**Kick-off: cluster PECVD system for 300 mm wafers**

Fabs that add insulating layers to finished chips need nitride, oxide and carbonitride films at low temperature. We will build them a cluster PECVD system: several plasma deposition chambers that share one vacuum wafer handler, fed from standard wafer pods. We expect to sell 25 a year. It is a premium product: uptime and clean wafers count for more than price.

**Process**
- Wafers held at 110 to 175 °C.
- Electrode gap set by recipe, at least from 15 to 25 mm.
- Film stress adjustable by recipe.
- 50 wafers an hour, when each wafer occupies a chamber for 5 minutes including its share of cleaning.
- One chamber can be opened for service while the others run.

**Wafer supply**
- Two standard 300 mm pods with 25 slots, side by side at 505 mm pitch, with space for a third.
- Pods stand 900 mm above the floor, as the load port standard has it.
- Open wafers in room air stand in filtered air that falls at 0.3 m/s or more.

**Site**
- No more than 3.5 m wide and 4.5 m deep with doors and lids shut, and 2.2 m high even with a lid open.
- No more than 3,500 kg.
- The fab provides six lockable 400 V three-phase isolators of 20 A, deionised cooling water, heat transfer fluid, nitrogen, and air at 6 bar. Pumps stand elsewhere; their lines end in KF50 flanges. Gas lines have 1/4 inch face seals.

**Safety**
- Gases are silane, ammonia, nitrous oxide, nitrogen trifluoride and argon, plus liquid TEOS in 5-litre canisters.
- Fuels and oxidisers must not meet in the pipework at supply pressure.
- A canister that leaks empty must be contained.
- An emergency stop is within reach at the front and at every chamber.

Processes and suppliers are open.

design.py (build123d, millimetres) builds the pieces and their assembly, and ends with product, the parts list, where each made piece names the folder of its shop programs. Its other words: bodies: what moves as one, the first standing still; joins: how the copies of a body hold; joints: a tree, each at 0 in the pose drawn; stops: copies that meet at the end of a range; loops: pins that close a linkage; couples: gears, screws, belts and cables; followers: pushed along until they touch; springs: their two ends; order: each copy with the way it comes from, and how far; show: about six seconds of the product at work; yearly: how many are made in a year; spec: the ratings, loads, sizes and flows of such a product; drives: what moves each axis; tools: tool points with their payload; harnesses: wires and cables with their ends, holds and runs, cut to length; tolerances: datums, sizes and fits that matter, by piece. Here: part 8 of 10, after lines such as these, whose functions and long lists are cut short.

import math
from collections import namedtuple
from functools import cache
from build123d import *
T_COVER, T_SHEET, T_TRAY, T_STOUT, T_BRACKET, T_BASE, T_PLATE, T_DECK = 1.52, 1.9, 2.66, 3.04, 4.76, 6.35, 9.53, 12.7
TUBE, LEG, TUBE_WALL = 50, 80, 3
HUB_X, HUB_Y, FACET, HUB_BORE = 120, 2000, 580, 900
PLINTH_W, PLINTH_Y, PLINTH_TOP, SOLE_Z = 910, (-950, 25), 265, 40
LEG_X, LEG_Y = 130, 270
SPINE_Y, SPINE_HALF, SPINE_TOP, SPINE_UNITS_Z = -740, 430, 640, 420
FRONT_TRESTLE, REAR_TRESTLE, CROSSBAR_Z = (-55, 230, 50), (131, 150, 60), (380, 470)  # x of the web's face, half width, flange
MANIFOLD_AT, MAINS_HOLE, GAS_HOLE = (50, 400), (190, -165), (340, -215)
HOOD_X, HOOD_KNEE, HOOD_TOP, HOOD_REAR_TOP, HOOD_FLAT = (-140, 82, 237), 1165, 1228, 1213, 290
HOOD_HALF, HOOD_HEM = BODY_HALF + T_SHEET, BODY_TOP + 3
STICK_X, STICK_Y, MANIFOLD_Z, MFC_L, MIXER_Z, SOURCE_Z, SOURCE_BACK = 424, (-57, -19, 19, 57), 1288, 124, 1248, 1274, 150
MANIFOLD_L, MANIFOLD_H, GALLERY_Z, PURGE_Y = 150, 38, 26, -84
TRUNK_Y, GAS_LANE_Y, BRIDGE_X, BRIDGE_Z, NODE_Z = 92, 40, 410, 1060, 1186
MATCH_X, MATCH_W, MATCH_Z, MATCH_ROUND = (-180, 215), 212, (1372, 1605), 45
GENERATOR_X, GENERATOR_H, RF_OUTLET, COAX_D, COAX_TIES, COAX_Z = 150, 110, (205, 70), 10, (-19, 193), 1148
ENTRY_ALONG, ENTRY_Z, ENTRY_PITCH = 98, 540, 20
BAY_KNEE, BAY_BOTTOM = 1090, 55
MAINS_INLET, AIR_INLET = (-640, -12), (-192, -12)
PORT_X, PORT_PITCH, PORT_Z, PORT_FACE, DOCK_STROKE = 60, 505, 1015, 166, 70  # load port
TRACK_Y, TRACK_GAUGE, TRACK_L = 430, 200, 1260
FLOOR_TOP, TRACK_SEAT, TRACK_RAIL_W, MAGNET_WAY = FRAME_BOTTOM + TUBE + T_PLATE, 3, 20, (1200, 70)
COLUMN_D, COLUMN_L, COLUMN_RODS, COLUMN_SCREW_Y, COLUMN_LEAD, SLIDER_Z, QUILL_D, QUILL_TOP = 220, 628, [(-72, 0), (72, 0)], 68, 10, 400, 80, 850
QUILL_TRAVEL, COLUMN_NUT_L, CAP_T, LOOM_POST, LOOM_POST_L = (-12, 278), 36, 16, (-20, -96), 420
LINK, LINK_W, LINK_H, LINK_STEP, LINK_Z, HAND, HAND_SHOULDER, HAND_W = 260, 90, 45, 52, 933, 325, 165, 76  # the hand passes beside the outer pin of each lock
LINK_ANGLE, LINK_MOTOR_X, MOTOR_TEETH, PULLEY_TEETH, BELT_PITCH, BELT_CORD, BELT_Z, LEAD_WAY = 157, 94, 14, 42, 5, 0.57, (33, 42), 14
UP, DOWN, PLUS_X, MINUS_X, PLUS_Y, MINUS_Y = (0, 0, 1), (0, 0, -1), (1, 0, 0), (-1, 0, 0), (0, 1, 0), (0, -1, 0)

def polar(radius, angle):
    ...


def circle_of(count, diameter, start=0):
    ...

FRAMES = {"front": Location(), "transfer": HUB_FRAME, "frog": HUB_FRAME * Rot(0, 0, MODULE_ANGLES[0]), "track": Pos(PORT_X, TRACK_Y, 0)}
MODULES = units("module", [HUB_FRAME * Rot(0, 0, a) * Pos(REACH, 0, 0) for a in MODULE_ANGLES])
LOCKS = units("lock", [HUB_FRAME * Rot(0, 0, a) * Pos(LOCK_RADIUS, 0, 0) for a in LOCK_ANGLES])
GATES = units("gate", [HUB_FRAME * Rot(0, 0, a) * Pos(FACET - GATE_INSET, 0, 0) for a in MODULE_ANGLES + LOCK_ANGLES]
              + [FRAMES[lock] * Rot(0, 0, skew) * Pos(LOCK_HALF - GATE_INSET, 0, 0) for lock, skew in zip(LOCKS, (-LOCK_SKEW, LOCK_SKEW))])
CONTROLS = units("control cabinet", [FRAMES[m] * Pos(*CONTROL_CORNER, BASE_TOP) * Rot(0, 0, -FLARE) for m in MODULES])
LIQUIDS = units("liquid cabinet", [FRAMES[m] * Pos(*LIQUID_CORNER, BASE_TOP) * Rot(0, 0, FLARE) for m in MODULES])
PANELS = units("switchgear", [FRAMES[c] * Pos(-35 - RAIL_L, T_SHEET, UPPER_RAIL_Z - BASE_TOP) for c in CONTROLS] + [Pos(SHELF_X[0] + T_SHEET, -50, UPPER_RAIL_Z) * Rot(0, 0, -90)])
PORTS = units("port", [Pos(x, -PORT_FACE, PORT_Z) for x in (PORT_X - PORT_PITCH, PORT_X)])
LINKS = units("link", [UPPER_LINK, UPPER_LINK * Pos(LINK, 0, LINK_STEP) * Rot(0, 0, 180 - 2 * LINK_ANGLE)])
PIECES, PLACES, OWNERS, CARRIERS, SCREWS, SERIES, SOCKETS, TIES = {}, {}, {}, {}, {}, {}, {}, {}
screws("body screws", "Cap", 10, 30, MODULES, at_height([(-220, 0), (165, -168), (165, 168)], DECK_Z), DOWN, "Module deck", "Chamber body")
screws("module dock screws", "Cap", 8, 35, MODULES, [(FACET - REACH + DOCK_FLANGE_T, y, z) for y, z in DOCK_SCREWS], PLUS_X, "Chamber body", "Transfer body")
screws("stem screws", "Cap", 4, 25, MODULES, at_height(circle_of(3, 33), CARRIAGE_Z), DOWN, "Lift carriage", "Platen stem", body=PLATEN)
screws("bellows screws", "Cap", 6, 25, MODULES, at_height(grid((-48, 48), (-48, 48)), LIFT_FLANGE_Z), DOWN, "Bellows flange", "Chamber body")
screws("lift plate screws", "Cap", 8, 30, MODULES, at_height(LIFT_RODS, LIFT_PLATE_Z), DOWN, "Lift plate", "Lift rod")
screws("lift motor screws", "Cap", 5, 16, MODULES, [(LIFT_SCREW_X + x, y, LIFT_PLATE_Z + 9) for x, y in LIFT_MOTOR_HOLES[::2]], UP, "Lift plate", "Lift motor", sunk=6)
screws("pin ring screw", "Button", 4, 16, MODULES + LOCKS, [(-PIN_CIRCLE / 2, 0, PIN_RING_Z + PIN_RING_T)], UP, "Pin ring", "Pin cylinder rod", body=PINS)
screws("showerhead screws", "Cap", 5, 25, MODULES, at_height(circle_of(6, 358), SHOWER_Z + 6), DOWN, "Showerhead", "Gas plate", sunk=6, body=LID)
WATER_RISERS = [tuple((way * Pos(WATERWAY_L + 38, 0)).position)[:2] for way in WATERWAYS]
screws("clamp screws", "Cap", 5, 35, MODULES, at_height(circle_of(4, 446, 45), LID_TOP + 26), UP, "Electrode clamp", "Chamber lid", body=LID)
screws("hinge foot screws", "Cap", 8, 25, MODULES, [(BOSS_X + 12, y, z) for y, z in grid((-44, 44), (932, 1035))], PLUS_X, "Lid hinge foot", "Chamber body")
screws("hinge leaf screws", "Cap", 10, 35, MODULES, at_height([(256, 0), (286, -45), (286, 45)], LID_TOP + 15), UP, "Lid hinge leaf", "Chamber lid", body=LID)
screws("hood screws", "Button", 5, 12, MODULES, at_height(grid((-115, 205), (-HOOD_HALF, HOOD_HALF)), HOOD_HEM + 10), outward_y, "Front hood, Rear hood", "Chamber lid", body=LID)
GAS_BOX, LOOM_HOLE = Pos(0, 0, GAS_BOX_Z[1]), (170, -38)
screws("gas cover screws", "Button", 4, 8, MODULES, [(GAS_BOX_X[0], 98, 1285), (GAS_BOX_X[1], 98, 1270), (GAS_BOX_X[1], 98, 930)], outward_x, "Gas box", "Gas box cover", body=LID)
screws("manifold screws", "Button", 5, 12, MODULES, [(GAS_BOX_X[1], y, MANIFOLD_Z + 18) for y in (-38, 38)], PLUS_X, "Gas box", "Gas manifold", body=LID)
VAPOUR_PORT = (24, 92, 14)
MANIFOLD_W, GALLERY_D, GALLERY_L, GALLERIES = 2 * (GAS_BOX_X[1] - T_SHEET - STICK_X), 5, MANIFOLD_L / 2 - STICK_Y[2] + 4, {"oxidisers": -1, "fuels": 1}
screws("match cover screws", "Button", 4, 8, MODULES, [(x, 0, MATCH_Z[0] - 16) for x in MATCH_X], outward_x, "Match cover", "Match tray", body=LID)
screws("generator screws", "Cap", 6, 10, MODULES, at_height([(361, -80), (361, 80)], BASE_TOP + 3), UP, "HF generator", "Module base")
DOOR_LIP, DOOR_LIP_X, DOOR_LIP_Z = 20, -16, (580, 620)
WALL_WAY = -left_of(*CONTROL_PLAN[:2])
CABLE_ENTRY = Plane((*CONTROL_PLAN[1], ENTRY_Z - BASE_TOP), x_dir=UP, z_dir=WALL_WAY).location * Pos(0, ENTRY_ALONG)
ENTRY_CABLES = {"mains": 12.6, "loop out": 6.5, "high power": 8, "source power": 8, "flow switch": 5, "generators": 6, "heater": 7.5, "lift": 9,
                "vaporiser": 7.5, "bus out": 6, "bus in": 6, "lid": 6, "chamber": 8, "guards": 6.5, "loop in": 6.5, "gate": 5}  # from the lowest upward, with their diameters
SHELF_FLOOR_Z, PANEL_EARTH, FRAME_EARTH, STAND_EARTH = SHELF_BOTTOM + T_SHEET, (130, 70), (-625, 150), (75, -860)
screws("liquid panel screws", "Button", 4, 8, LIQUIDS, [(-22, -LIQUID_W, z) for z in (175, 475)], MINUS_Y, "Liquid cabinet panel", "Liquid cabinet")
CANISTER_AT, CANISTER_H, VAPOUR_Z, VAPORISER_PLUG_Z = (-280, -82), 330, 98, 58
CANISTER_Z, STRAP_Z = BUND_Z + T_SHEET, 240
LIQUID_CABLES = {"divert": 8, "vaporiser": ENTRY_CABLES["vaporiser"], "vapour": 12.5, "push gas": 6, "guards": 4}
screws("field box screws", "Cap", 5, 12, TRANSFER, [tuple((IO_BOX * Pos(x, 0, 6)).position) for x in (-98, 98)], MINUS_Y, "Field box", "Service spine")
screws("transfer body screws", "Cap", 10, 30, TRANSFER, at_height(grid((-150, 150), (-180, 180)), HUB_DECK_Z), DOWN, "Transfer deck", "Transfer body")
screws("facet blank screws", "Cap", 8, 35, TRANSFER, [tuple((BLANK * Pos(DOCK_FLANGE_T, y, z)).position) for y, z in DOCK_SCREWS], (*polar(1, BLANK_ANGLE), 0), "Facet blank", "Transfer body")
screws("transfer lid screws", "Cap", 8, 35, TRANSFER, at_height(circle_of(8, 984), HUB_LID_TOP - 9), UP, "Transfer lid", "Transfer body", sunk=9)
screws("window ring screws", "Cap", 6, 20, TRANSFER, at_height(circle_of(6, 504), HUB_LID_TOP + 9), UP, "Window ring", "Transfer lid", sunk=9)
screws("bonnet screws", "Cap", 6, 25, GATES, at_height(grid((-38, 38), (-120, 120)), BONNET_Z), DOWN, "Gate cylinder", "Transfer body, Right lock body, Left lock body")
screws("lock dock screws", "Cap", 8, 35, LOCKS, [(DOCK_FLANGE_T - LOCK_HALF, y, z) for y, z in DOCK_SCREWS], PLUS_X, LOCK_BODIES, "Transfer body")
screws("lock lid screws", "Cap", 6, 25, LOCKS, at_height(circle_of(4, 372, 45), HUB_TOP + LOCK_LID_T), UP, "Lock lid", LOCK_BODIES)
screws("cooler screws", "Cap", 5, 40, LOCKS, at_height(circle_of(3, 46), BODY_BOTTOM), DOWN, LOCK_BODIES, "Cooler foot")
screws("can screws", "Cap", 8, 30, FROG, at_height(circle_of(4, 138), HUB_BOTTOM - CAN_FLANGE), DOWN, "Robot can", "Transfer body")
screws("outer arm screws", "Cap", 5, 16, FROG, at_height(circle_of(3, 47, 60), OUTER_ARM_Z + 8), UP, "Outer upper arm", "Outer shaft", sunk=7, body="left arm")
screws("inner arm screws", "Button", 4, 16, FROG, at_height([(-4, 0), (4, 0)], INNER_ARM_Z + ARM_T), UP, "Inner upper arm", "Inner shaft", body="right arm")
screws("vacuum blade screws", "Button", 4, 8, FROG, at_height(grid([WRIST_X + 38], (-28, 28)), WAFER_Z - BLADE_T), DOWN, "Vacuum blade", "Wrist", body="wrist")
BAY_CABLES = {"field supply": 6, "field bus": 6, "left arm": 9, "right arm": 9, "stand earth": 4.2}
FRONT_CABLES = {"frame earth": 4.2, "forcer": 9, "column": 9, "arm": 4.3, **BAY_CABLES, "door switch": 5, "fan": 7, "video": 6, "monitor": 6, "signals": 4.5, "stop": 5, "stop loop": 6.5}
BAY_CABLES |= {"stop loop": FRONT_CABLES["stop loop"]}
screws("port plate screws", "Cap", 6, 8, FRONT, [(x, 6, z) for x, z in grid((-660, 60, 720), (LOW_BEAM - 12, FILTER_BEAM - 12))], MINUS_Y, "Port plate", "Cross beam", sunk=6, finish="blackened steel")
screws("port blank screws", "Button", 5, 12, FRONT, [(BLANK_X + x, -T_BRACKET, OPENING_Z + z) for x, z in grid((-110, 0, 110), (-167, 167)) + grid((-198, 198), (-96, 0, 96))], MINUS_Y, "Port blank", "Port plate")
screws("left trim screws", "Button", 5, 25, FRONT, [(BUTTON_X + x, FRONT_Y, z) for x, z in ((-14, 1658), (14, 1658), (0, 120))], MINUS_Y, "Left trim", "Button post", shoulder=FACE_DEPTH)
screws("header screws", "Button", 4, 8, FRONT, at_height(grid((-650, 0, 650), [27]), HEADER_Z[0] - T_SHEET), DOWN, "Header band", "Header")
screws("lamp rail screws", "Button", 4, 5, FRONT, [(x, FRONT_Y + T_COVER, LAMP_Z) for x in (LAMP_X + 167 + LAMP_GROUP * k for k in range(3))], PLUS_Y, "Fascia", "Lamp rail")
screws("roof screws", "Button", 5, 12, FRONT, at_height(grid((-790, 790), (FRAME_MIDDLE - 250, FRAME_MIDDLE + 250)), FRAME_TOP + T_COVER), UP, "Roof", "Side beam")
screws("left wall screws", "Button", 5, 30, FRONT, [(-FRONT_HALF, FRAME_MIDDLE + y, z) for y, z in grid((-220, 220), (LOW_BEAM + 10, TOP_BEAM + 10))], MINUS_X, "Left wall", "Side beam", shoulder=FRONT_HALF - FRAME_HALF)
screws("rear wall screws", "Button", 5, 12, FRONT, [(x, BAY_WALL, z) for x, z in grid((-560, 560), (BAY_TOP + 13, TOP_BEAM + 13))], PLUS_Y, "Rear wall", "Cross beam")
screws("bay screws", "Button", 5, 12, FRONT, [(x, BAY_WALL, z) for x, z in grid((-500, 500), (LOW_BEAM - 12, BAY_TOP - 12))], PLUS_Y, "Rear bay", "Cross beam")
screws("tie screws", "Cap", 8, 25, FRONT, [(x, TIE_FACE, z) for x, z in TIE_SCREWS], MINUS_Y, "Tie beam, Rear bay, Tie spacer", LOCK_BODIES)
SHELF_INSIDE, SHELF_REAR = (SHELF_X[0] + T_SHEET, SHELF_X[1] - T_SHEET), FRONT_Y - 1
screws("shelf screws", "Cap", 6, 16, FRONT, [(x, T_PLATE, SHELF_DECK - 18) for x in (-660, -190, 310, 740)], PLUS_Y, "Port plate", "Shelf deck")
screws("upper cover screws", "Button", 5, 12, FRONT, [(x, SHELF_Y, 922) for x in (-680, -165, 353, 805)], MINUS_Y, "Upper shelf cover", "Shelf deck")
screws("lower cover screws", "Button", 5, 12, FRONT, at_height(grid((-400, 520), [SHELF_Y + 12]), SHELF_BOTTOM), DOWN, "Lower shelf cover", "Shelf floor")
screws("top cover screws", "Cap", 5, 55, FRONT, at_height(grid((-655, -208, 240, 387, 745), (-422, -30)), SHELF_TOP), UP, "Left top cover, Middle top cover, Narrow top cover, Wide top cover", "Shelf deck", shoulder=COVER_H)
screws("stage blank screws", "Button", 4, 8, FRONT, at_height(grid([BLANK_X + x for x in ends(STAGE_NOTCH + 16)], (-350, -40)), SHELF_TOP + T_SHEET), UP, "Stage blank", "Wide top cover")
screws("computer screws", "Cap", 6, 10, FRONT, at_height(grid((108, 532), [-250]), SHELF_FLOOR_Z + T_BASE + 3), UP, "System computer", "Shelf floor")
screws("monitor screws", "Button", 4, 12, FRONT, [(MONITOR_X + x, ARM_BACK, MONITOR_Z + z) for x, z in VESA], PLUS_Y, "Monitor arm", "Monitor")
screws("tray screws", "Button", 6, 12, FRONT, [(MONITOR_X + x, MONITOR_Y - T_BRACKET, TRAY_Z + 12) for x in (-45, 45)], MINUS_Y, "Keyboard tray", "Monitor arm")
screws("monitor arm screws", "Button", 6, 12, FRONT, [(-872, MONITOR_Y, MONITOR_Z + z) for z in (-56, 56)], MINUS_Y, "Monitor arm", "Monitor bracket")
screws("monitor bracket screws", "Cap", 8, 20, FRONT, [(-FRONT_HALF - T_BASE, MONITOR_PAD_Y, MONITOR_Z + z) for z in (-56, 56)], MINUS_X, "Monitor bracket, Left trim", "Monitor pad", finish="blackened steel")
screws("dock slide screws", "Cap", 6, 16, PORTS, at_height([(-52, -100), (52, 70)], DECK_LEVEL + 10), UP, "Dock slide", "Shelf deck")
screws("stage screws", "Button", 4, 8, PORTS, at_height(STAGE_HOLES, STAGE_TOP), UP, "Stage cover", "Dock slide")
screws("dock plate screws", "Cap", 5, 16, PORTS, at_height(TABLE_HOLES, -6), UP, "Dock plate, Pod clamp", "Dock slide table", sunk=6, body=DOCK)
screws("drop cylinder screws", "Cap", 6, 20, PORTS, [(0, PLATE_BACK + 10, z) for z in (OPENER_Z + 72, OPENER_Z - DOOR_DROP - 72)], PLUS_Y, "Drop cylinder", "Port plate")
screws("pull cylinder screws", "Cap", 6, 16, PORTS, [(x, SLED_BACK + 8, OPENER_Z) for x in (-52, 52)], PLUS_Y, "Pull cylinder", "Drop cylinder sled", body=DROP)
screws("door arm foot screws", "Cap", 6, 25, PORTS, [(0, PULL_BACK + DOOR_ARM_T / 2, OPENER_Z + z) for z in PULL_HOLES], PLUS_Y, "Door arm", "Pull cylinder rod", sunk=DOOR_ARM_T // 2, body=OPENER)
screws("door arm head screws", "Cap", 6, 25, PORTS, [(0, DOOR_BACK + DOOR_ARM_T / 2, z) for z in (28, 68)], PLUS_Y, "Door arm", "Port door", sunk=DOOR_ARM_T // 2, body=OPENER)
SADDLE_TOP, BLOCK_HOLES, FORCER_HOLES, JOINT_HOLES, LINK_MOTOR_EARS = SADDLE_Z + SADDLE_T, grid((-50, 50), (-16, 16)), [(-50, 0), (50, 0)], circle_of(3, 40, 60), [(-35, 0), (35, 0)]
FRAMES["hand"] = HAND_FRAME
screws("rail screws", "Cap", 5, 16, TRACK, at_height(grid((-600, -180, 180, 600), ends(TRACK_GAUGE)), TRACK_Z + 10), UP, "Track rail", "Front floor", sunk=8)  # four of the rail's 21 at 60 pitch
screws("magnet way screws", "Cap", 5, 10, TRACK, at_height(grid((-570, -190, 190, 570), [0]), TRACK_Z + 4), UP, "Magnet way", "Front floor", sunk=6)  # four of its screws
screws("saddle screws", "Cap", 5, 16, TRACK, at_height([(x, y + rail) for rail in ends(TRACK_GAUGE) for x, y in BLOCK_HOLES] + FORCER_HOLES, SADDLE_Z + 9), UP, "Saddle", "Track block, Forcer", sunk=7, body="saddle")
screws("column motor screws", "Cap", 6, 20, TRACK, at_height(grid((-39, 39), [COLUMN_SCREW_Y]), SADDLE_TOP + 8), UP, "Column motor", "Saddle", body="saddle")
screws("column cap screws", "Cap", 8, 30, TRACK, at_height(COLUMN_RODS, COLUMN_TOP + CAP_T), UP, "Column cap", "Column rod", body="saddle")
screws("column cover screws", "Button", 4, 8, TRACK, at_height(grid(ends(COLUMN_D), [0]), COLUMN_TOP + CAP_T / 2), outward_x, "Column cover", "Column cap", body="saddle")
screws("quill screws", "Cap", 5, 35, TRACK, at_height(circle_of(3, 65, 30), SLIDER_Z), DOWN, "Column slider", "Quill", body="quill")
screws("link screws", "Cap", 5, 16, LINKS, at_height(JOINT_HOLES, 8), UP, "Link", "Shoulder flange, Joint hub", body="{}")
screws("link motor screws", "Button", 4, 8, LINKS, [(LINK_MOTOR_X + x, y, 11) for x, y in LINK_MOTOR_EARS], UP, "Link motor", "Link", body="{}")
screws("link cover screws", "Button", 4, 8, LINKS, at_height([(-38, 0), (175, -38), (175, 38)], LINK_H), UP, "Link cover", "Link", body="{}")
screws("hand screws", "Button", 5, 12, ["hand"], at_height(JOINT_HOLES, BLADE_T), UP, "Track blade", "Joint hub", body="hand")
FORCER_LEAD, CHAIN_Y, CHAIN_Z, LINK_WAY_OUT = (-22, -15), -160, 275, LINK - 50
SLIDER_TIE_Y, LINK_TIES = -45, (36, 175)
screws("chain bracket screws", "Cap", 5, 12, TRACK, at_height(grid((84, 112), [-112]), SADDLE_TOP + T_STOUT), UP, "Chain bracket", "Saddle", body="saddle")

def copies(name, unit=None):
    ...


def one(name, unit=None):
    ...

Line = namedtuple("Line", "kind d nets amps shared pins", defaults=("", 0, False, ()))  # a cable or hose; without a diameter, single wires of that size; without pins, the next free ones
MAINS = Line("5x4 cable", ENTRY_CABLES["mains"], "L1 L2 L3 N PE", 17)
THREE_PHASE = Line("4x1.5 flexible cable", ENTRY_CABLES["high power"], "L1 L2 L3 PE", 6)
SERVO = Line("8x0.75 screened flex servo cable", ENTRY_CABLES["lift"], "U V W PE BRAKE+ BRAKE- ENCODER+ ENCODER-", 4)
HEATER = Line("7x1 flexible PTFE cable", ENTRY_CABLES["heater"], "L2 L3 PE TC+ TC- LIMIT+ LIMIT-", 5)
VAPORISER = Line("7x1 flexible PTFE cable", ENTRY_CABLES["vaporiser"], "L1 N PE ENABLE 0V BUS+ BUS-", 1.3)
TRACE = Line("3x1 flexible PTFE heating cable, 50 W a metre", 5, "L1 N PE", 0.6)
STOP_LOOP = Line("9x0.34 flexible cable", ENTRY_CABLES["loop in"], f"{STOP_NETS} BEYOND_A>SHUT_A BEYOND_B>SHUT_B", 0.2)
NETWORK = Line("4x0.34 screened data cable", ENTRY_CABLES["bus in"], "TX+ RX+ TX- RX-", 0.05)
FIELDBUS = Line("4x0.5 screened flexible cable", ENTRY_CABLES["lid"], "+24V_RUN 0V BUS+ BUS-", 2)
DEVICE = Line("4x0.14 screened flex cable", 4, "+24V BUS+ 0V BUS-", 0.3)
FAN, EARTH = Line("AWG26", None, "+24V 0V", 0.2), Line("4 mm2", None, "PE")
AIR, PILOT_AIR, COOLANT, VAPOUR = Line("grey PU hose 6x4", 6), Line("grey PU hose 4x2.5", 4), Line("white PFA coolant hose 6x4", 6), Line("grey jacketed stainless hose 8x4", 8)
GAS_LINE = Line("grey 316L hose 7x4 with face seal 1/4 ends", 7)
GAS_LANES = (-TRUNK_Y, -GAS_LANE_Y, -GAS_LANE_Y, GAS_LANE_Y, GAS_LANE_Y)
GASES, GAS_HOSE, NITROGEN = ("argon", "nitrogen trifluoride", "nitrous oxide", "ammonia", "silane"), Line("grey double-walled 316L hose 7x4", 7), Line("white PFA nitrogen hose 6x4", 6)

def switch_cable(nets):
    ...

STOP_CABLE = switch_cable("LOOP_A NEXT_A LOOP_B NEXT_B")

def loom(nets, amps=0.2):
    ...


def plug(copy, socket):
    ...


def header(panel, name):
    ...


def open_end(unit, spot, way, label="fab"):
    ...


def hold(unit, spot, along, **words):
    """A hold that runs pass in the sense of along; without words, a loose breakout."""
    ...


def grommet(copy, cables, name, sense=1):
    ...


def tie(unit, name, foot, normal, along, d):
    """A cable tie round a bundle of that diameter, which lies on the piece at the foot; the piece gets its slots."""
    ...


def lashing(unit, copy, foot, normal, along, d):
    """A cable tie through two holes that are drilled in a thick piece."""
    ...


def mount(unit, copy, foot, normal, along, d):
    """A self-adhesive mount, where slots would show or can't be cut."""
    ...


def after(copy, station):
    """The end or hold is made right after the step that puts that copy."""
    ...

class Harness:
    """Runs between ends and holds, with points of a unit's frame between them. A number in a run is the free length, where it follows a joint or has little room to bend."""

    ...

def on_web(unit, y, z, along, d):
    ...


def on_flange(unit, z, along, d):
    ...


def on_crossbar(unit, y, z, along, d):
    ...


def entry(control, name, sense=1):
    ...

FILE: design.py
def wire_module(unit, control, liquid, panel, gate):
    def at(name, socket, number=0):
        return plug([copy for owner in (unit, control, liquid, panel) for copy in copies(name, owner)][number], socket)

    def harness(name):
        return Harness(unit, name, one("Power supply", panel))

    def before_gas_panel(station):
        return after(one("Valve node", unit), station)

    def behind_entry(*spots):
        return [tuple((FRAMES[unit].inverse() * FRAMES[control] * CABLE_ENTRY * Pos(*spot)).position) for spot in spots]

    def liquid_entry(name, sense):
        return grommet(one("Liquid entry", liquid), LIQUID_CABLES, name, sense)

    harness("mains").run(at("Terminal row", "mains"), 180, entry(control, "mains"), (*MAINS_HOLE, 280), open_end(unit, (*MAINS_HOLE, 20), UP), carries=MAINS)
    harness("HF power").run(at("Terminal row", "second"), entry(control, "high power"), at("HF generator", "power"), carries=THREE_PHASE)
    harness("generator bus").run(at("Controller", "second_bus"), entry(control, "generators"), at("HF generator", "signal"),
                                 carries=FIELDBUS._replace(kind="5x0.34 screened flexible cable", nets=f"{FIELDBUS.nets} ENABLE", amps=0.5))
    harness("lift").run(at("Controller", "servo"), entry(control, "lift"), (215, -150, 545), (250, -62, 578), at("Lift motor", "power"), carries=SERVO)
    harness("heater").run(at("Controller", "heater"), entry(control, "heater"), on_flange(unit, 500, MINUS_X, HEATER.d), 460, (-10, -95, 480), at("Platen heater", "lead"), carries=HEATER)
    harness("vaporiser").run(at("Controller", "vaporiser"), entry(control, "vaporiser"), on_web(unit, 0, 535, PLUS_Y, VAPORISER.d), (162, 70, 570), on_web(unit, 112, 690, UP, VAPORISER.d),
                             (135, 180, 820), liquid_entry("vaporiser", -1), at("Vaporiser", "power"), carries=VAPORISER)
    harness("push gas").run(at("Service manifold", "nitrogen"), on_web(unit, 112, 560, UP, NITROGEN.d), (146, 122, 690), on_web(unit, 112, 790, UP, NITROGEN.d), (128, 195, 870),
                            liquid_entry("push gas", -1), at("TEOS canister", "gas"), carries=NITROGEN)
    Harness(liquid, "carrier gas", one("Vaporiser", liquid)).run(at("TEOS canister", "onward"), (CANISTER_AT[0] + 32, CANISTER_AT[1] + 38, CANISTER_Z + 478), at("Vaporiser", "carrier"), carries=NITROGEN)
    in_tray = mount(liquid, one("Drip tray", liquid), (-90, CANISTER_AT[1], CANISTER_Z), UP, PLUS_X, 4)
    Harness(liquid, "leak probe", one("Power supply", panel)).run(at("Vaporiser", "leak"), (-135, CANISTER_AT[1], 340), (-140, CANISTER_AT[1], 90), in_tray,
                                                                  open_end(liquid, (-20, CANISTER_AT[1], CANISTER_Z + 2.5), MINUS_X, "probe tip"), carries=Line("2x0.25 solvent sensing cable", 4, "LEAK+ LEAK-", 0.01))

    # safety chain
    harness("flow switch").run(header(panel, "flow"), entry(control, "flow switch"), 203, at("Service manifold", "switch"), carries=switch_cable("+24V_SAFE WATER WATER AIR"))
    Harness(unit, "gate contacts").run(after(one("Power supply", panel), header(panel, "gate")), *behind_entry((220, 166, -50), (170, 90, -32)), entry(control, "gate"), on_flange(unit, 695, MINUS_X, 5), (-60, -140, 692),
                                       plug(one("Gate cylinder", gate), "seated"), carries=switch_cable("RUN_A GATE_A RUN_B GATE_B"))
    on_lip = tie(control, "Control door", (DOOR_LIP_X - 12 + T_SHEET * math.sqrt(2), 12, sum(DOOR_LIP_Z) / 2), (*polar(1, 45), 0), UP, 5)
    on_door = mount(control, one("Control door", control), (-T_SHEET, 45, 690), MINUS_X, UP, 5)
    Harness(control, "stop button", one("Power supply", panel)).run(header(panel, "stop"), 330, (-50, 70, 500), on_lip, on_door, (-45, 48, 750), (-75, 72, 760), at("Stop button", "contacts"),
                                                                    carries=STOP_CABLE)

    # round the chamber
    fork = on_flange(unit, 730, UP, ENTRY_CABLES["chamber"])
    chamber = harness("chamber loom").run(at("Controller", "signals"), entry(control, "chamber"), fork, cover="grey braid")
    chamber.run(fork, (150, -215, 815), at("Throttle body", "signal"), carries=loom(FIELDBUS.nets, 2), cover="grey braid")
    chamber.run(fork, (20, -140, 835), at("Pin cylinder", "signal"), carries=loom("+24V_RUN 0V PINS_UP PINS_ARE_UP"), cover="grey braid")
    chamber.run(fork, (67, -241, 900), (67, -243, 1030), at("Manometer", "lead"), carries=loom("+24V 0V PRESSURE+ PRESSURE-", 0.5), cover="grey braid")
    chamber.run(fork, (20, -262, 912), at("Gauge valve", "lead"), carries=loom("+24V 0V GAUGE_OPEN", 0.9), cover="grey braid")
    chamber.run(fork, (62, -158, 765), (58, -120, 770), at("Vacuum switch", "signal"), carries=loom("+24V ROUGH_PRESSURE", 0.02), cover="grey braid")
    harness("lid supply").run(at("Throttle body", "onward"), at("Lid station", "supply"), carries=Line("2x0.34 flexible cable", 4.5, "+24V_RUN 0V", 2))
    harness("lid drive").run(at("Lid station", "motor"), (340, -195, 852), (308, -140, 872), (306, -80, 872), at("Lid hinge foot", "lead"), carries=switch_cable("MOTOR+ MOTOR- BRAKE+ BRAKE-")._replace(amps=1.7))
    harness("divert").run(at("Vaporiser", "divert"), liquid_entry("divert", 1), (160, 200, 812), (245, 120, 805), at("Throttle body", "divert"), carries=VAPOUR)

    # two trunks pass the lid's hinge: cables on one side, hoses on the other
    def trunk(side, d):
        return on_web(unit, side * TRUNK_Y, 750, UP, d), 440, (215, side * TRUNK_Y, 880), (350, side * TRUNK_Y, 935), before_gas_panel(tie(unit, "Hose bridge", (BRIDGE_X, side * TRUNK_Y, BRIDGE_Z), MINUS_X, UP, d))

    cables, hoses = trunk(-1, 15), trunk(1, 14)
    lid = harness("lid cables").run(at("Terminal row", "third"), entry(control, "source power"), (145, -120, 540), *cables, (330, -TRUNK_Y, 1270), at("Plasma source", "power"), carries=THREE_PHASE)
    lid.run(at("Controller", "first_bus"), entry(control, "lid"), cables[0]).run(cables[-1], at("Valve node", "bus"), carries=FIELDBUS)

    # the guard loom joins them
    guards, passage, on_hood = header(panel, "lid"), entry(control, "guards"), tie(unit, "Rear hood", (178, -48, HOOD_REAR_TOP), UP, PLUS_Y, 5)
    liquid_panel, liquid_extract, in_liquid = at("Cover switch", "chain", 3), at("Extract switch", "chain", 1), liquid_entry("guards", -1)
    across = [on_web(unit, 0, 495, PLUS_Y, 4), (150, 110, 520), (128, 168, 590), tie(unit, "Rear trestle", (REAR_TRESTLE[0] - 41, REAR_TRESTLE[1], 700), PLUS_Y, UP, 4), (96, 230, 820)]
    door, shut, vacuum = at("Cover switch", "chain", 2), at("Interlock switch", "lead"), at("Vacuum switch", "chain")
    gas_cover, match_cover, extract = at("Cover switch", "chain"), at("Cover switch", "chain", 1), at("Extract switch", "chain")
    inside = [mount(control, one("Control cabinet wall", control), tuple((CABLE_ENTRY * Pos(z - ENTRY_Z, 205, -T_SHEET)).position), -WALL_WAY, UP, 5) for z in (200, 380, 560)]
    behind = behind_entry((100, 150, -14), (112, 22, -42), (145, 130, -48))
    for way in ((guards, behind[2], behind[1], passage), (door, *inside, *behind[:2], passage), (passage, (240, -200, 760), shut), (passage, (110, -195, 690), (52, -150, 735), (80, -80, 770), vacuum), (passage, (150, -130, 670), cables[0]),
                (cables[-1], (345, -100, 1200), (250, -98, 1228), (190, -90, 1220), on_hood), (on_hood, gas_cover), (on_hood, extract),
                (on_hood, (178, -18, 1250), (LOOM_HOLE[0], LOOM_HOLE[1] + 5, 1340), (162, -20, 1392), (95, 15, 1400), match_cover),
                (passage, *across, in_liquid), (in_liquid, liquid_panel), (in_liquid, liquid_extract)):
        lid.run(*way, cover="grey braid")
    lid.chain(guards, shut, vacuum, gas_cover, match_cover, extract, liquid_panel, liquid_extract, door)
    lid.run(cables[-1], at("Valve node", "enable"), cover="grey braid").connect(Line("0.25 mm2 flex", None, "ENABLE 0V", 0.25), guards, at("Valve node", "enable"))

    # water cools the plasma source, then the upper electrode
    risers = [(*spot, HOOD_REAR_TOP) for spot in WATER_RISERS]
    plate_ports = [after(one("Gas break", unit), at("Gas plate", port)) for port in ("feed", "back")]
    harness("electrode coolant").run(at("Plasma source", "back"), risers[0], plate_ports[0], carries=COOLANT)
    lid = harness("lid hoses").run(at("Service manifold", "upper_air"), *hoses, at("Valve node", "air"), carries=AIR)
    lid.run(at("Service manifold", "upper_feed"), hoses[0]).run(hoses[-1], (330, TRUNK_Y, 1265), at("Plasma source", "feed"), carries=COOLANT)
    lid.run(at("Service manifold", "upper_back"), hoses[0]).run(hoses[-1], (320, TRUNK_Y + 6, 1235), (245, 85, 1252), (226, 20, 1252), (218, -45, 1250), risers[1], plate_ports[1], carries=COOLANT)
    for port in ("feed", "back"):
        harness(f"generator coolant {port}").run(at("Service manifold", f"lower_{port}"), at("HF generator", port), carries=COOLANT)
        harness(f"platen coolant {port}").run(at("Service manifold", f"rear_{port}"), 490, at("Platen stem", port), carries=COOLANT)
    harness("pin air").run(at("Service manifold", "rear_air"), (40, 75, 440), on_crossbar(unit, 190, 610, UP, AIR.d), (-52, 115, 700), at("Pin cylinder", "air"), carries=AIR)

    def on_bridge(y, d):
        return before_gas_panel(tie(unit, "Hose bridge", (BRIDGE_X + T_SHEET, y, BRIDGE_Z), PLUS_X, UP, d + 4))

    # the vapour hose has a way of its own, in one insulating sleeve with its heating cable
    first, last = hold(liquid, (CANISTER_AT[0] - 85, CANISTER_AT[1], CANISTER_Z + CANISTER_H + VAPOUR_Z), MINUS_X), hold(unit, (VAPOUR_PORT[0] + 60, VAPOUR_PORT[1], MIXER_Z + VAPOUR_PORT[2]), MINUS_X)
    vapour = harness("vapour").run(first, liquid_entry("vapour", 1), 560, (190, 190, 865), (285, TRUNK_Y + 10, 895), (370, TRUNK_Y + 6, 945), on_bridge(TRUNK_Y, 13),
                                   (412, TRUNK_Y, 1160), (320, TRUNK_Y - 4, 1250), last, cover="grey sleeve")
    vapour.run(at("Vaporiser", "vapour"), first).run(last, after(one("Vapour valve", unit), at("Vapour valve", "vapour")), carries=VAPOUR)
    vapour.run(at("Vaporiser", "trace"), first).run(last, at("Vapour valve", "heater"), carries=TRACE)

    # the gases come up the control cabinet's wall, and pass the hinge: argon and oxidisers on one side of its boss, fuels on the other
    on_wall = [tie(control, "Control cabinet wall", tuple((CABLE_ENTRY * Pos(z - ENTRY_Z, GAS_HOLE[0] - MAINS_HOLE[0])).position), WALL_WAY, UP, 19) for z in (280, 400, 520, 640)]
    gases = harness("gases").run(*on_wall, cover="ties")
    lanes = {y: on_bridge(y, GAS_HOSE.d * GAS_LANES.count(y)) for y in GAS_LANES}
    for y, lane in lanes.items():
        gases.run(on_wall[-1], (335, y / 3 - 140, 765), (338, y - 40, 840), (385, y, 890), lane)
    for k, (gas, y, inlet) in enumerate(zip(GASES, GAS_LANES, circle_of(len(GASES), 20, 45))):
        gases.run(open_end(unit, (GAS_HOLE[0] + inlet[0], GAS_HOLE[1] + inlet[1], 20), UP, gas), on_wall[0]).run(lanes[y], at("Gas sticks", f"gas{k}"), carries=GAS_HOSE)

    # on the lid
    for k in range(len(STICK_Y)):
        harness(f"flow controller {k + 1}").run(at("Valve node", f"flow{k + 1}"), at("Gas sticks", f"flow{k + 1}"), carries=DEVICE)
        harness(f"pilot air {k + 1}").run(at("Valve node", f"pilot{k + 1}"), at("Gas sticks", f"air{k + 1}"), carries=PILOT_AIR)
    for gases, side in GALLERIES.items():
        bow_out = [(STICK_X - 32, side * 96, MANIFOLD_Z + GALLERY_Z), (290, side * 40, MANIFOLD_Z + GALLERY_Z)]
        harness(f"{gases} line").run(at("Gas manifold", gases), *bow_out, at("Plasma source", gases), carries=GAS_LINE)
    harness("vapour pilot").run(at("Valve node", "vapour"), (205, 50, 1257), at("Vapour valve", "air"), carries=PILOT_AIR)
    harness("purge valves").run(at("Valve node", "purge"), at("Gas sticks", "purge"), carries=Line("5x0.14 flex cable", 4, "PURGE_1 PURGE_2 PURGE_3 PURGE_4 0V", 0.3))
    harness("source bus").run(at("Valve node", "source"), at("Plasma source", "signal"), carries=DEVICE._replace(nets="ENABLE BUS+ 0V BUS-", amps=0.1))
    Harness(unit, "hood fan", one("Valve node", unit)).run(at("Valve node", "fan"), tie(unit, "Rear hood", (130, -80, HOOD_REAR_TOP - T_SHEET), DOWN, (-1, -1, 0), 3), at("Hood fan", "lead"), carries=FAN, cover="sleeve")
    fork = tie(unit, "Match tray", (70, 0, MATCH_Z[0]), UP, MINUS_X, 6)
    match = harness("match loom").run(at("Valve node", "match"), (*LOOM_HOLE, 1355), (125, -20, 1400), fork, cover="sleeve")
    match.run(fork, at("Load capacitor", "motor"), carries=loom("+24V 0V LOAD_SET", 0.5)).run(fork, (10, 34, 1380), at("Tune capacitor", "motor"), carries=loom("+24V 0V TUNE_SET", 0.5))
    match.run(fork, (0, 88, 1380), (-90, 90, 1385), at("Match fan", "lead"), carries=FAN)
    harness("RF strap").run(at("LF match", "high"), at("Load capacitor", "strap"), carries=Line("4 mm2 PTFE flex", None, "HF", 7))
    harness("LF strap").run(at("LF match", "low"), (-30, -72, 1436), at("Tune capacitor", "strap"), carries=Line("4 mm2 PTFE flex", None, "LF", 3))

    # the RF cable leaves its plug in a bow, runs along the hoods, and has slack for the lid behind them
    on_hoods = [tie(unit, hood, (x, HOOD_HALF, COAX_Z), PLUS_Y, PLUS_X, COAX_D) for hood, x in zip(("Front hood", "Rear hood"), COAX_TIES)]
    harness("RF cable").run(at("LF match", "coax"), (-110, 120, 1612), (-185, 166, 1470), (-220, 200, 1283), (-130, 258, 1160), *on_hoods, 720, (350, 215, 960), on_web(unit, 66, 620, DOWN, COAX_D), (200, 70, 400),
                            at("HF generator", "coax"), carries=Line("grey coax", COAX_D))


for family in zip(MODULES, CONTROLS, LIQUIDS, PANELS, GATES):
    wire_module(*family)


LINK_D = 11  # the network cable and the stop loop, tied together


def link_in(harness, starts, last_tie, unit, control, panel):
    """Network and stop loop part at the last tie, and enter a module's cabinet."""
    bus, loop = (after(one("Power supply", panel), end) for end in (plug(one("Controller", panel), "bus_in"), header(panel, "loop in")))
    harness.run(last_tie, on_flange(unit, 590, PLUS_X, NETWORK.d), entry(control, "bus in", -1), bus).connect(NETWORK, starts[0], bus)
    harness.run(last_tie, on_flange(unit, 660, PLUS_X, STOP_LOOP.d), entry(control, "loop in", -1), loop).connect(STOP_LOOP, starts[1], loop)


def link_modules(unit, control, panel, onward):
    """Network and stop loop go from each module on to the one before it."""
    starts = [after(one("Power supply", panel), end) for end in (plug(one("Controller", panel), "bus_out"), header(panel, "loop out"))]
    ties = [on_crossbar(onward[0], y, 425, MINUS_Y, LINK_D) for y in (190, 85, -20)]
    link = Harness(unit, "network and stop loop").run(starts[0], entry(control, "bus out"), on_flange(unit, 560, MINUS_X, NETWORK.d), (-20, -290, 520), *ties)
    link.run(starts[1], entry(control, "loop out"), on_flange(unit, 430, MINUS_X, STOP_LOOP.d), (-20, -290, 425), ties[0])
    link_in(link, starts, ties[-1], *onward)


for family, before in zip(list(zip(MODULES, CONTROLS, PANELS))[1:], zip(MODULES, CONTROLS, PANELS)):
    link_modules(*family, before)


# ================================================================ wiring and hoses under the transfer chamber and the locks
FIELD_BOX, HUB_MANIFOLD = one("Field box"), one("Service manifold", "transfer")
RING_GATES = [one("Gate cylinder", GATES[k]) for k in (6, 5, 0, 1, 2, 3, 4)]
RIGHT_GATE, LEFT_GATE = (one("Gate cylinder", gate) for gate in GATES[7:])

def hub_harness(name):
    return Harness("transfer", name, SERIES["lock dock screws"]["copies"][-1])


def on_spine(x, z, along, d, back=False):
    return tie("transfer", "Service spine", (x, SPINE_Y + T_BRACKET * back, z), PLUS_Y if back else MINUS_Y, along, d)


def on_plinth(x, y, along, d):
    return tie("transfer", "Transfer plinth", (x, y, PLINTH_TOP), UP, along, d)


def behind_spine(lane, d):
    """From the manifold's back along the spine, and up to the left lock."""
    return (70 + 15 * lane, SPINE_Y + 55 + 12 * lane, 440 + 15 * lane), on_spine(-60, 490 + 30 * lane, MINUS_X, d, back=True), on_spine(-330 + 40 * lane, 600, UP, d, back=True)


def vacuum_branches(harness, fork, unit, *below_valve):
    """The vent valve is fed through the gauge's atmosphere contact."""
    box, (gauge, vent, roughing) = harness.source, (plug(one(name, unit), "signal") for name in ("Pirani gauge", "Vent valve", "Roughing valve"))
    for end, nets, points in ((gauge, "+24V 0V PRESSURE VENT", ()), (vent, "0V", ()), (roughing, "ROUGH 0V ROUGHING", below_valve)):
        harness.run(fork, *points, end, cover="grey braid").connect(loom(nets), box, end)
    harness.connect(loom("VENT_TO_ROOM"), gauge, vent)


def wire_transfer():
    gate_bus = loom("ENABLE BUS+ 0V BUS-", 0.7)
    for number, (first, second) in enumerate([*zip(RING_GATES, RING_GATES[1:]), (LEFT_GATE, RIGHT_GATE)], 1):
        hub_harness(f"gate bus {number}").run(plug(first, "next"), plug(second, "signal"), carries=DEVICE._replace(nets=gate_bus.nets))
        hub_harness(f"gate air {number}").run(plug(first, "onward"), plug(second, "air"), carries=AIR)

    for unit, name, side, valve_plug in zip(LOCKS, ("right", "left"), (1, -1), ((325, -840, 560), (-360, -825, 560))):
        fork = on_spine(side * 318, 490, UP, 8)
        below = [(-230, -765, 590), (-270, -755, 400)] if side < 0 else [on_spine(60, 570, PLUS_X, 8), (230, -800, 500), (290, -770, 410)]
        lock_loom = hub_harness(f"{name} lock loom").run(plug(FIELD_BOX, name), *below, fork, cover="grey braid")
        vacuum_branches(lock_loom, fork, unit, valve_plug)
        pins = plug(one("Pin cylinder", unit), "signal")
        lock_loom.run(fork, (side * 310, -752, 650), tuple(pins.spot + pins.way * 75 - Vector(HUB_X, HUB_Y, 40)), pins, carries=loom("+24V 0V PINS_UP PINS_ARE_UP"), cover="grey braid")
    lock_loom.run(fork, (-440, -860, 660), (-455, -920, 740), plug(LEFT_GATE, "signal"), carries=gate_bus, cover="grey braid")

    top, fork = on_spine(-150, 615, UP, 7), mount("transfer", "Short leg-1", (-LEG_X - LEG / 2, -LEG_Y, 560), MINUS_X, PLUS_Y, 6)
    hub_loom = hub_harness("hub loom").run(plug(FIELD_BOX, "hub"), top, (-155, -690, 680), (-170, -520, 600), fork, cover="grey braid")
    hub_loom.run(top, (-190, -600, 720), (-325, -490, 750), plug(RING_GATES[0], "signal"), carries=gate_bus, cover="grey braid")
    vacuum_branches(hub_loom, fork, "transfer", (-260, -80, 545))
    hub_harness("flow switch").run(plug(FIELD_BOX, "switch"), plug(HUB_MANIFOLD, "switch"), carries=switch_cable("+24V WATER +24V AIR"))

    # air goes from unit to unit in two strings
    (right_pins, left_pins), (right_valve, left_valve, hub_valve) = copies("Pin cylinder")[-2:], copies("Roughing valve")
    for number, (first, port, second, *points) in enumerate([
            (HUB_MANIFOLD, "upper_air", RING_GATES[0], *[on_spine(x, 590, MINUS_X, AIR.d) for x in (130, 10)], (-80, -752, 650), (-120, -690, 715), (-200, -585, 705), (-305, -490, 725)),
            (RING_GATES[-1], "onward", hub_valve, (-480, 60, 660), (-350, 20, 565)),
            (HUB_MANIFOLD, "rear_air", left_pins, *behind_spine(2, AIR.d)), (left_pins, "onward", left_valve, (-280, -745, 665), (-335, -825, 560)),
            (left_valve, "onward", LEFT_GATE, (-410, -890, 590), (-430, -940, 680)), (RIGHT_GATE, "onward", right_valve, (430, -940, 680), (385, -905, 580)),
            (right_valve, "onward", right_pins, (405, -810, 585), (385, -745, 680), (300, -680, 715))], 1):
        hub_harness(f"air {number}").run(plug(first, port), *points, plug(second, "air"), carries=AIR)

    # and nitrogen from vent valve to vent valve
    hub_vent, right_vent, left_vent = copies("Vent valve")
    hub_harness("nitrogen 1").run(plug(HUB_MANIFOLD, "nitrogen"), (315, -775, 530), on_spine(385, 600, UP, NITROGEN.d), plug(right_vent, "gas"), carries=NITROGEN)
    hub_harness("nitrogen 2").run(plug(right_vent, "onward"), (360, -690, 670), *[on_spine(x, 615, MINUS_X, NITROGEN.d, back=True) for x in (220, -40)], (-170, -725, 680), plug(left_vent, "gas"), carries=NITROGEN)
    on_leg = mount("transfer", "Short leg-1", (-LEG_X - LEG / 2, -LEG_Y, 760), MINUS_X, PLUS_Y, NITROGEN.d)
    hub_harness("nitrogen 3").run(plug(left_vent, "onward"), (-170, -690, 790), (-120, -520, 790), on_leg, (-215, -60, 770), (-260, 75, 730), plug(hub_vent, "gas"), carries=NITROGEN)

    for lane, port in enumerate(("feed", "back")):
        hub_harness(f"right cooler {port}").run(plug(HUB_MANIFOLD, f"upper_{port}"), plug("Cooler foot-1", port), carries=COOLANT)
        hub_harness(f"left cooler {port}").run(plug(HUB_MANIFOLD, f"rear_{port}"), *behind_spine(lane, COOLANT.d), plug("Cooler foot-2", port), carries=COOLANT)


# ================================================================ wiring and hoses of the front end
SHELF_PANEL, COMPUTER = PANELS[-1], one("System computer")
SINGLE_PHASE, LOW_VOLTAGE = Line("3x1 cable", FRONT_CABLES["fan"], "L1 N PE", 5.2), Line("2x1 flexible cable", FRONT_CABLES["monitor"], "+24V 0V", 1.3)
FIELD_SUPPLY, COMPUTER_SUPPLY = Line("3x0.75 flexible cable", BAY_CABLES["field supply"], "+24V_SAFE ENABLE 0V", 0.7), Line("4x1 cable", 7.5, "L1 L2 N PE", 4.4)
JOINT_BUS = Line("AWG26 flex", None, "+48V 0V BUS+ BUS-", 0.7, True)


def in_shelf(name, socket):
    return plug(one(name, SHELF_PANEL), socket)


def front_harness(name, unit="front"):
    return Harness(unit, name, one("Power supply", SHELF_PANEL))


def front_entry(name):
    return grommet(one("Front entry"), FRONT_CABLES, name, -1)


def on_floor(x, y, along, d):
    return tie("front", "Front floor", (x, y, FLOOR_TOP), UP, along, d)


def on_port_plate(x, z, along, d):
    return mount("front", "Port plate-1", (x, 0, z), MINUS_Y, along, d)


def on_shelf_side(y, z, along, d):
    return mount("front", "Shelf side-1", (SHELF_INSIDE[0], y, z), PLUS_X, along, d)


def from_computer(name):
    """The plug, and the ties that hold its cable on the shelf's floor."""
    socket = plug(COMPUTER, name)
    return socket, *[tie("front", "Shelf floor", (x, socket.spot.Y, SHELF_FLOOR_Z + T_BASE), UP, MINUS_X, FRONT_CABLES.get(name, 7)) for x in (-100, -360)]


def wire_shelf():
    gripped = [tie("front", "Port plate", (MAINS_INLET[0], 0, z), MINUS_Y, DOWN, MAINS.d) for z in (290, 200)]
    front_harness("mains").run(in_shelf("Terminal row", "mains"), (-657, -58, 342), *gripped, open_end("front", (*MAINS_INLET, 20), UP), carries=MAINS)
    front_harness("computer power").run(*from_computer("power"), (-610, -448, 140), on_shelf_side(-465, 290, UP, 7), (-678, -390, 410), on_shelf_side(-270, 400, (0, 2, -1), 7),
                                        in_shelf("Terminal row", "third"), carries=COMPUTER_SUPPLY)
    front_harness("network").run(*from_computer("network"), (-600, -460, 140), on_shelf_side(-480, 290, UP, NETWORK.d), on_shelf_side(-480, 440, UP, NETWORK.d), (-678, -400, 550),
                                 on_shelf_side(-270, 570, PLUS_Y, NETWORK.d), in_shelf("Controller", "bus_in"), carries=NETWORK)
    front_harness("frame earth").run(in_shelf("Terminal row", "bond"), (-650, -140, 175), (-595, -90, 150), front_entry("frame earth"), plug(one("Earth stud", "front"), "ring"), carries=EARTH)


def wire_track_robot():
    """In a rolling loop along the track and into the column, in a loop to the quill, and along the joints' axes."""
    lane = [after("Magnet way-1", on_floor(x, TRACK_Y + CHAIN_Y, PLUS_X, 19)) for x in (-420, -275, -130, 15, PORT_X + 98)]
    moving_end = after("Chain bracket-1", tie("track", "Chain bracket", (98, CHAIN_Y, CHAIN_Z), UP, MINUS_X, 19))
    track = Harness("track", "robot", "Column cap-1").run(*lane, 820, (460, CHAIN_Y, 175), moving_end, cover="sleeve")
    track.run(*from_computer("forcer"), front_entry("forcer"), lane[0]).run(moving_end, (-5, -100, 290), plug("Forcer-1", "lead"), carries=SERVO)
    track.run(*from_computer("column"), front_entry("column"), lane[0]).run(moving_end, plug("Column motor-1", "power"), carries=SERVO)
    on_post = tie("track", "Loom post", (LOOM_POST[0], LOOM_POST[1] + 1.5, SADDLE_TOP + LOOM_POST_L - 12), PLUS_Y, PLUS_X, 5)
    on_stem = hold("track", (LOOM_POST[0], LOOM_POST[1] + 6.5, 400), UP, tie="Loom post-1")
    under_slider = lashing("track", "Column slider-1", (0, SLIDER_TIE_Y, SLIDER_Z), DOWN, PLUS_Y, 6)
    track.run(*from_computer("arm"), front_entry("arm"), lane[0], cover="sleeve")
    track.run(moving_end, (10, -95, 305), on_stem, (-48, -86, 510), on_post, 330, (35, -88, 500), (35, -88, 400), (10, -80, 365), under_slider, 478, (0, 0, 420), (0, -5, 740), plug("Shoulder actuator-1", "bus"),
              cover="sleeve", carries=Line("AWG22 flex", None, JOINT_BUS.nets, 3))
    motors = copies("Link motor")
    in_links = [after(motor, lashing(link, one("Link", link), (LINK_TIES[0], 0, 8), UP, PLUS_X, 4)) for link, motor in zip(LINKS, motors)]
    arm = Harness("track", "arm", motors[0]).run(plug("Shoulder actuator-1", "onward"), (0, 8, QUILL_TOP - 48), (0, 0, QUILL_TOP - 25), (0, 0, LINK_Z + 12), in_links[0])
    arm.unit = LINKS[0]
    arm.run(in_links[0], 36, plug(motors[0], "bus"), carries=JOINT_BUS)
    arm.run(in_links[0], (LINK_MOTOR_X, 30.5, 12), lashing(LINKS[0], "Link-1", (LINK_TIES[1], 0, 8), UP, PLUS_X, 3), (LINK_WAY_OUT, 0, 4), (LINK - 25, 0, -18), (LINK, 0, 4), (LINK, 0, LINK_STEP + 12),
            in_links[1], after(motors[1], plug(motors[1], "bus")), carries=JOINT_BUS)


def wire_trunk():
    """To the vacuum robot and the field box: along the left wall and through the rear bay."""
    lane = [*[on_floor(-728, y, PLUS_Y, 21) for y in (270, 450, 700)], *[tie("front", "Rear bay", (x, 890, BAY_BOTTOM + T_COVER), UP, PLUS_X, 20) for x in (-500, -160)]]
    trunk = front_harness("trunk").run(*lane, cover="ties")
    for name, stator, x, across in zip(("left arm", "right arm"), copies("Torque motor stator"), (-10, 25), (-15, 15)):
        to_motor = [*[on_plinth(x, y, PLUS_Y, SERVO.d) for y in (-780, -630, -480)], mount("transfer", "Short leg-1", (LEG / 2 - LEG_X, across - LEG_Y, 530), PLUS_X, UP, SERVO.d)]
        trunk.run(*from_computer(name), front_entry(name), lane[0]).run(lane[-1], grommet("Bay entry-1", BAY_CABLES, name), 255, *to_motor, plug(stator, "power"), carries=SERVO)
    for name, start, socket, line in (("field supply", header(SHELF_PANEL, "field"), "supply", FIELD_SUPPLY), ("field bus", in_shelf("Controller", "bus_out"), "bus_in", NETWORK)):
        trunk.run(start, front_entry(name), lane[0]).run(lane[-1], grommet("Bay entry-1", BAY_CABLES, name), plug(FIELD_BOX, socket), carries=line)
    starts = plug(FIELD_BOX, "bus_out"), header(SHELF_PANEL, "loop out")
    first, last = on_plinth(-400, -830, MINUS_X, LINK_D), on_crossbar(MODULES[-1], -20, 425, MINUS_Y, LINK_D)
    trunk.run(starts[1], (-590, -380, 740), (-600, -200, 470), front_entry("stop loop"), lane[0])
    trunk.unit = "transfer"
    trunk.run(lane[-1], grommet("Bay entry-1", BAY_CABLES, "stop loop"), on_plinth(-120, -860, MINUS_X, STOP_LOOP.d), first).run(starts[0], first)
    trunk.run(first, (-470, -740, 275), *[on_plinth(-400, y, PLUS_Y, LINK_D) for y in (-540, -345, -150)], (-700, 150, 500), (-860, 240, 490), last)
    link_in(trunk, starts, last, MODULES[-1], CONTROLS[-1], PANELS[-2])
    trunk.unit = "front"
    trunk.run(in_shelf("Terminal row", "second"), front_entry("stand earth"), lane[0])
    trunk.run(lane[-1], grommet("Bay entry-1", BAY_CABLES, "stand earth"), 163, plug(one("Earth stud", "transfer"), "ring"), carries=EARTH)
    trunk.run(header(SHELF_PANEL, "lid"), (-600, -330, 700), (-660, -270, 520), on_shelf_side(-180, 410, (0, 1, -1), 5), front_entry("door switch"), lane[0])
    trunk.run(lane[1], *[on_floor(x, 573, PLUS_X, 5) for x in (-570, -190, 190, 570)], plug(one("Interlock switch", "front"), "lead"), carries=switch_cable("STOP_A CHAIN_A STOP_B CHAIN_B"))
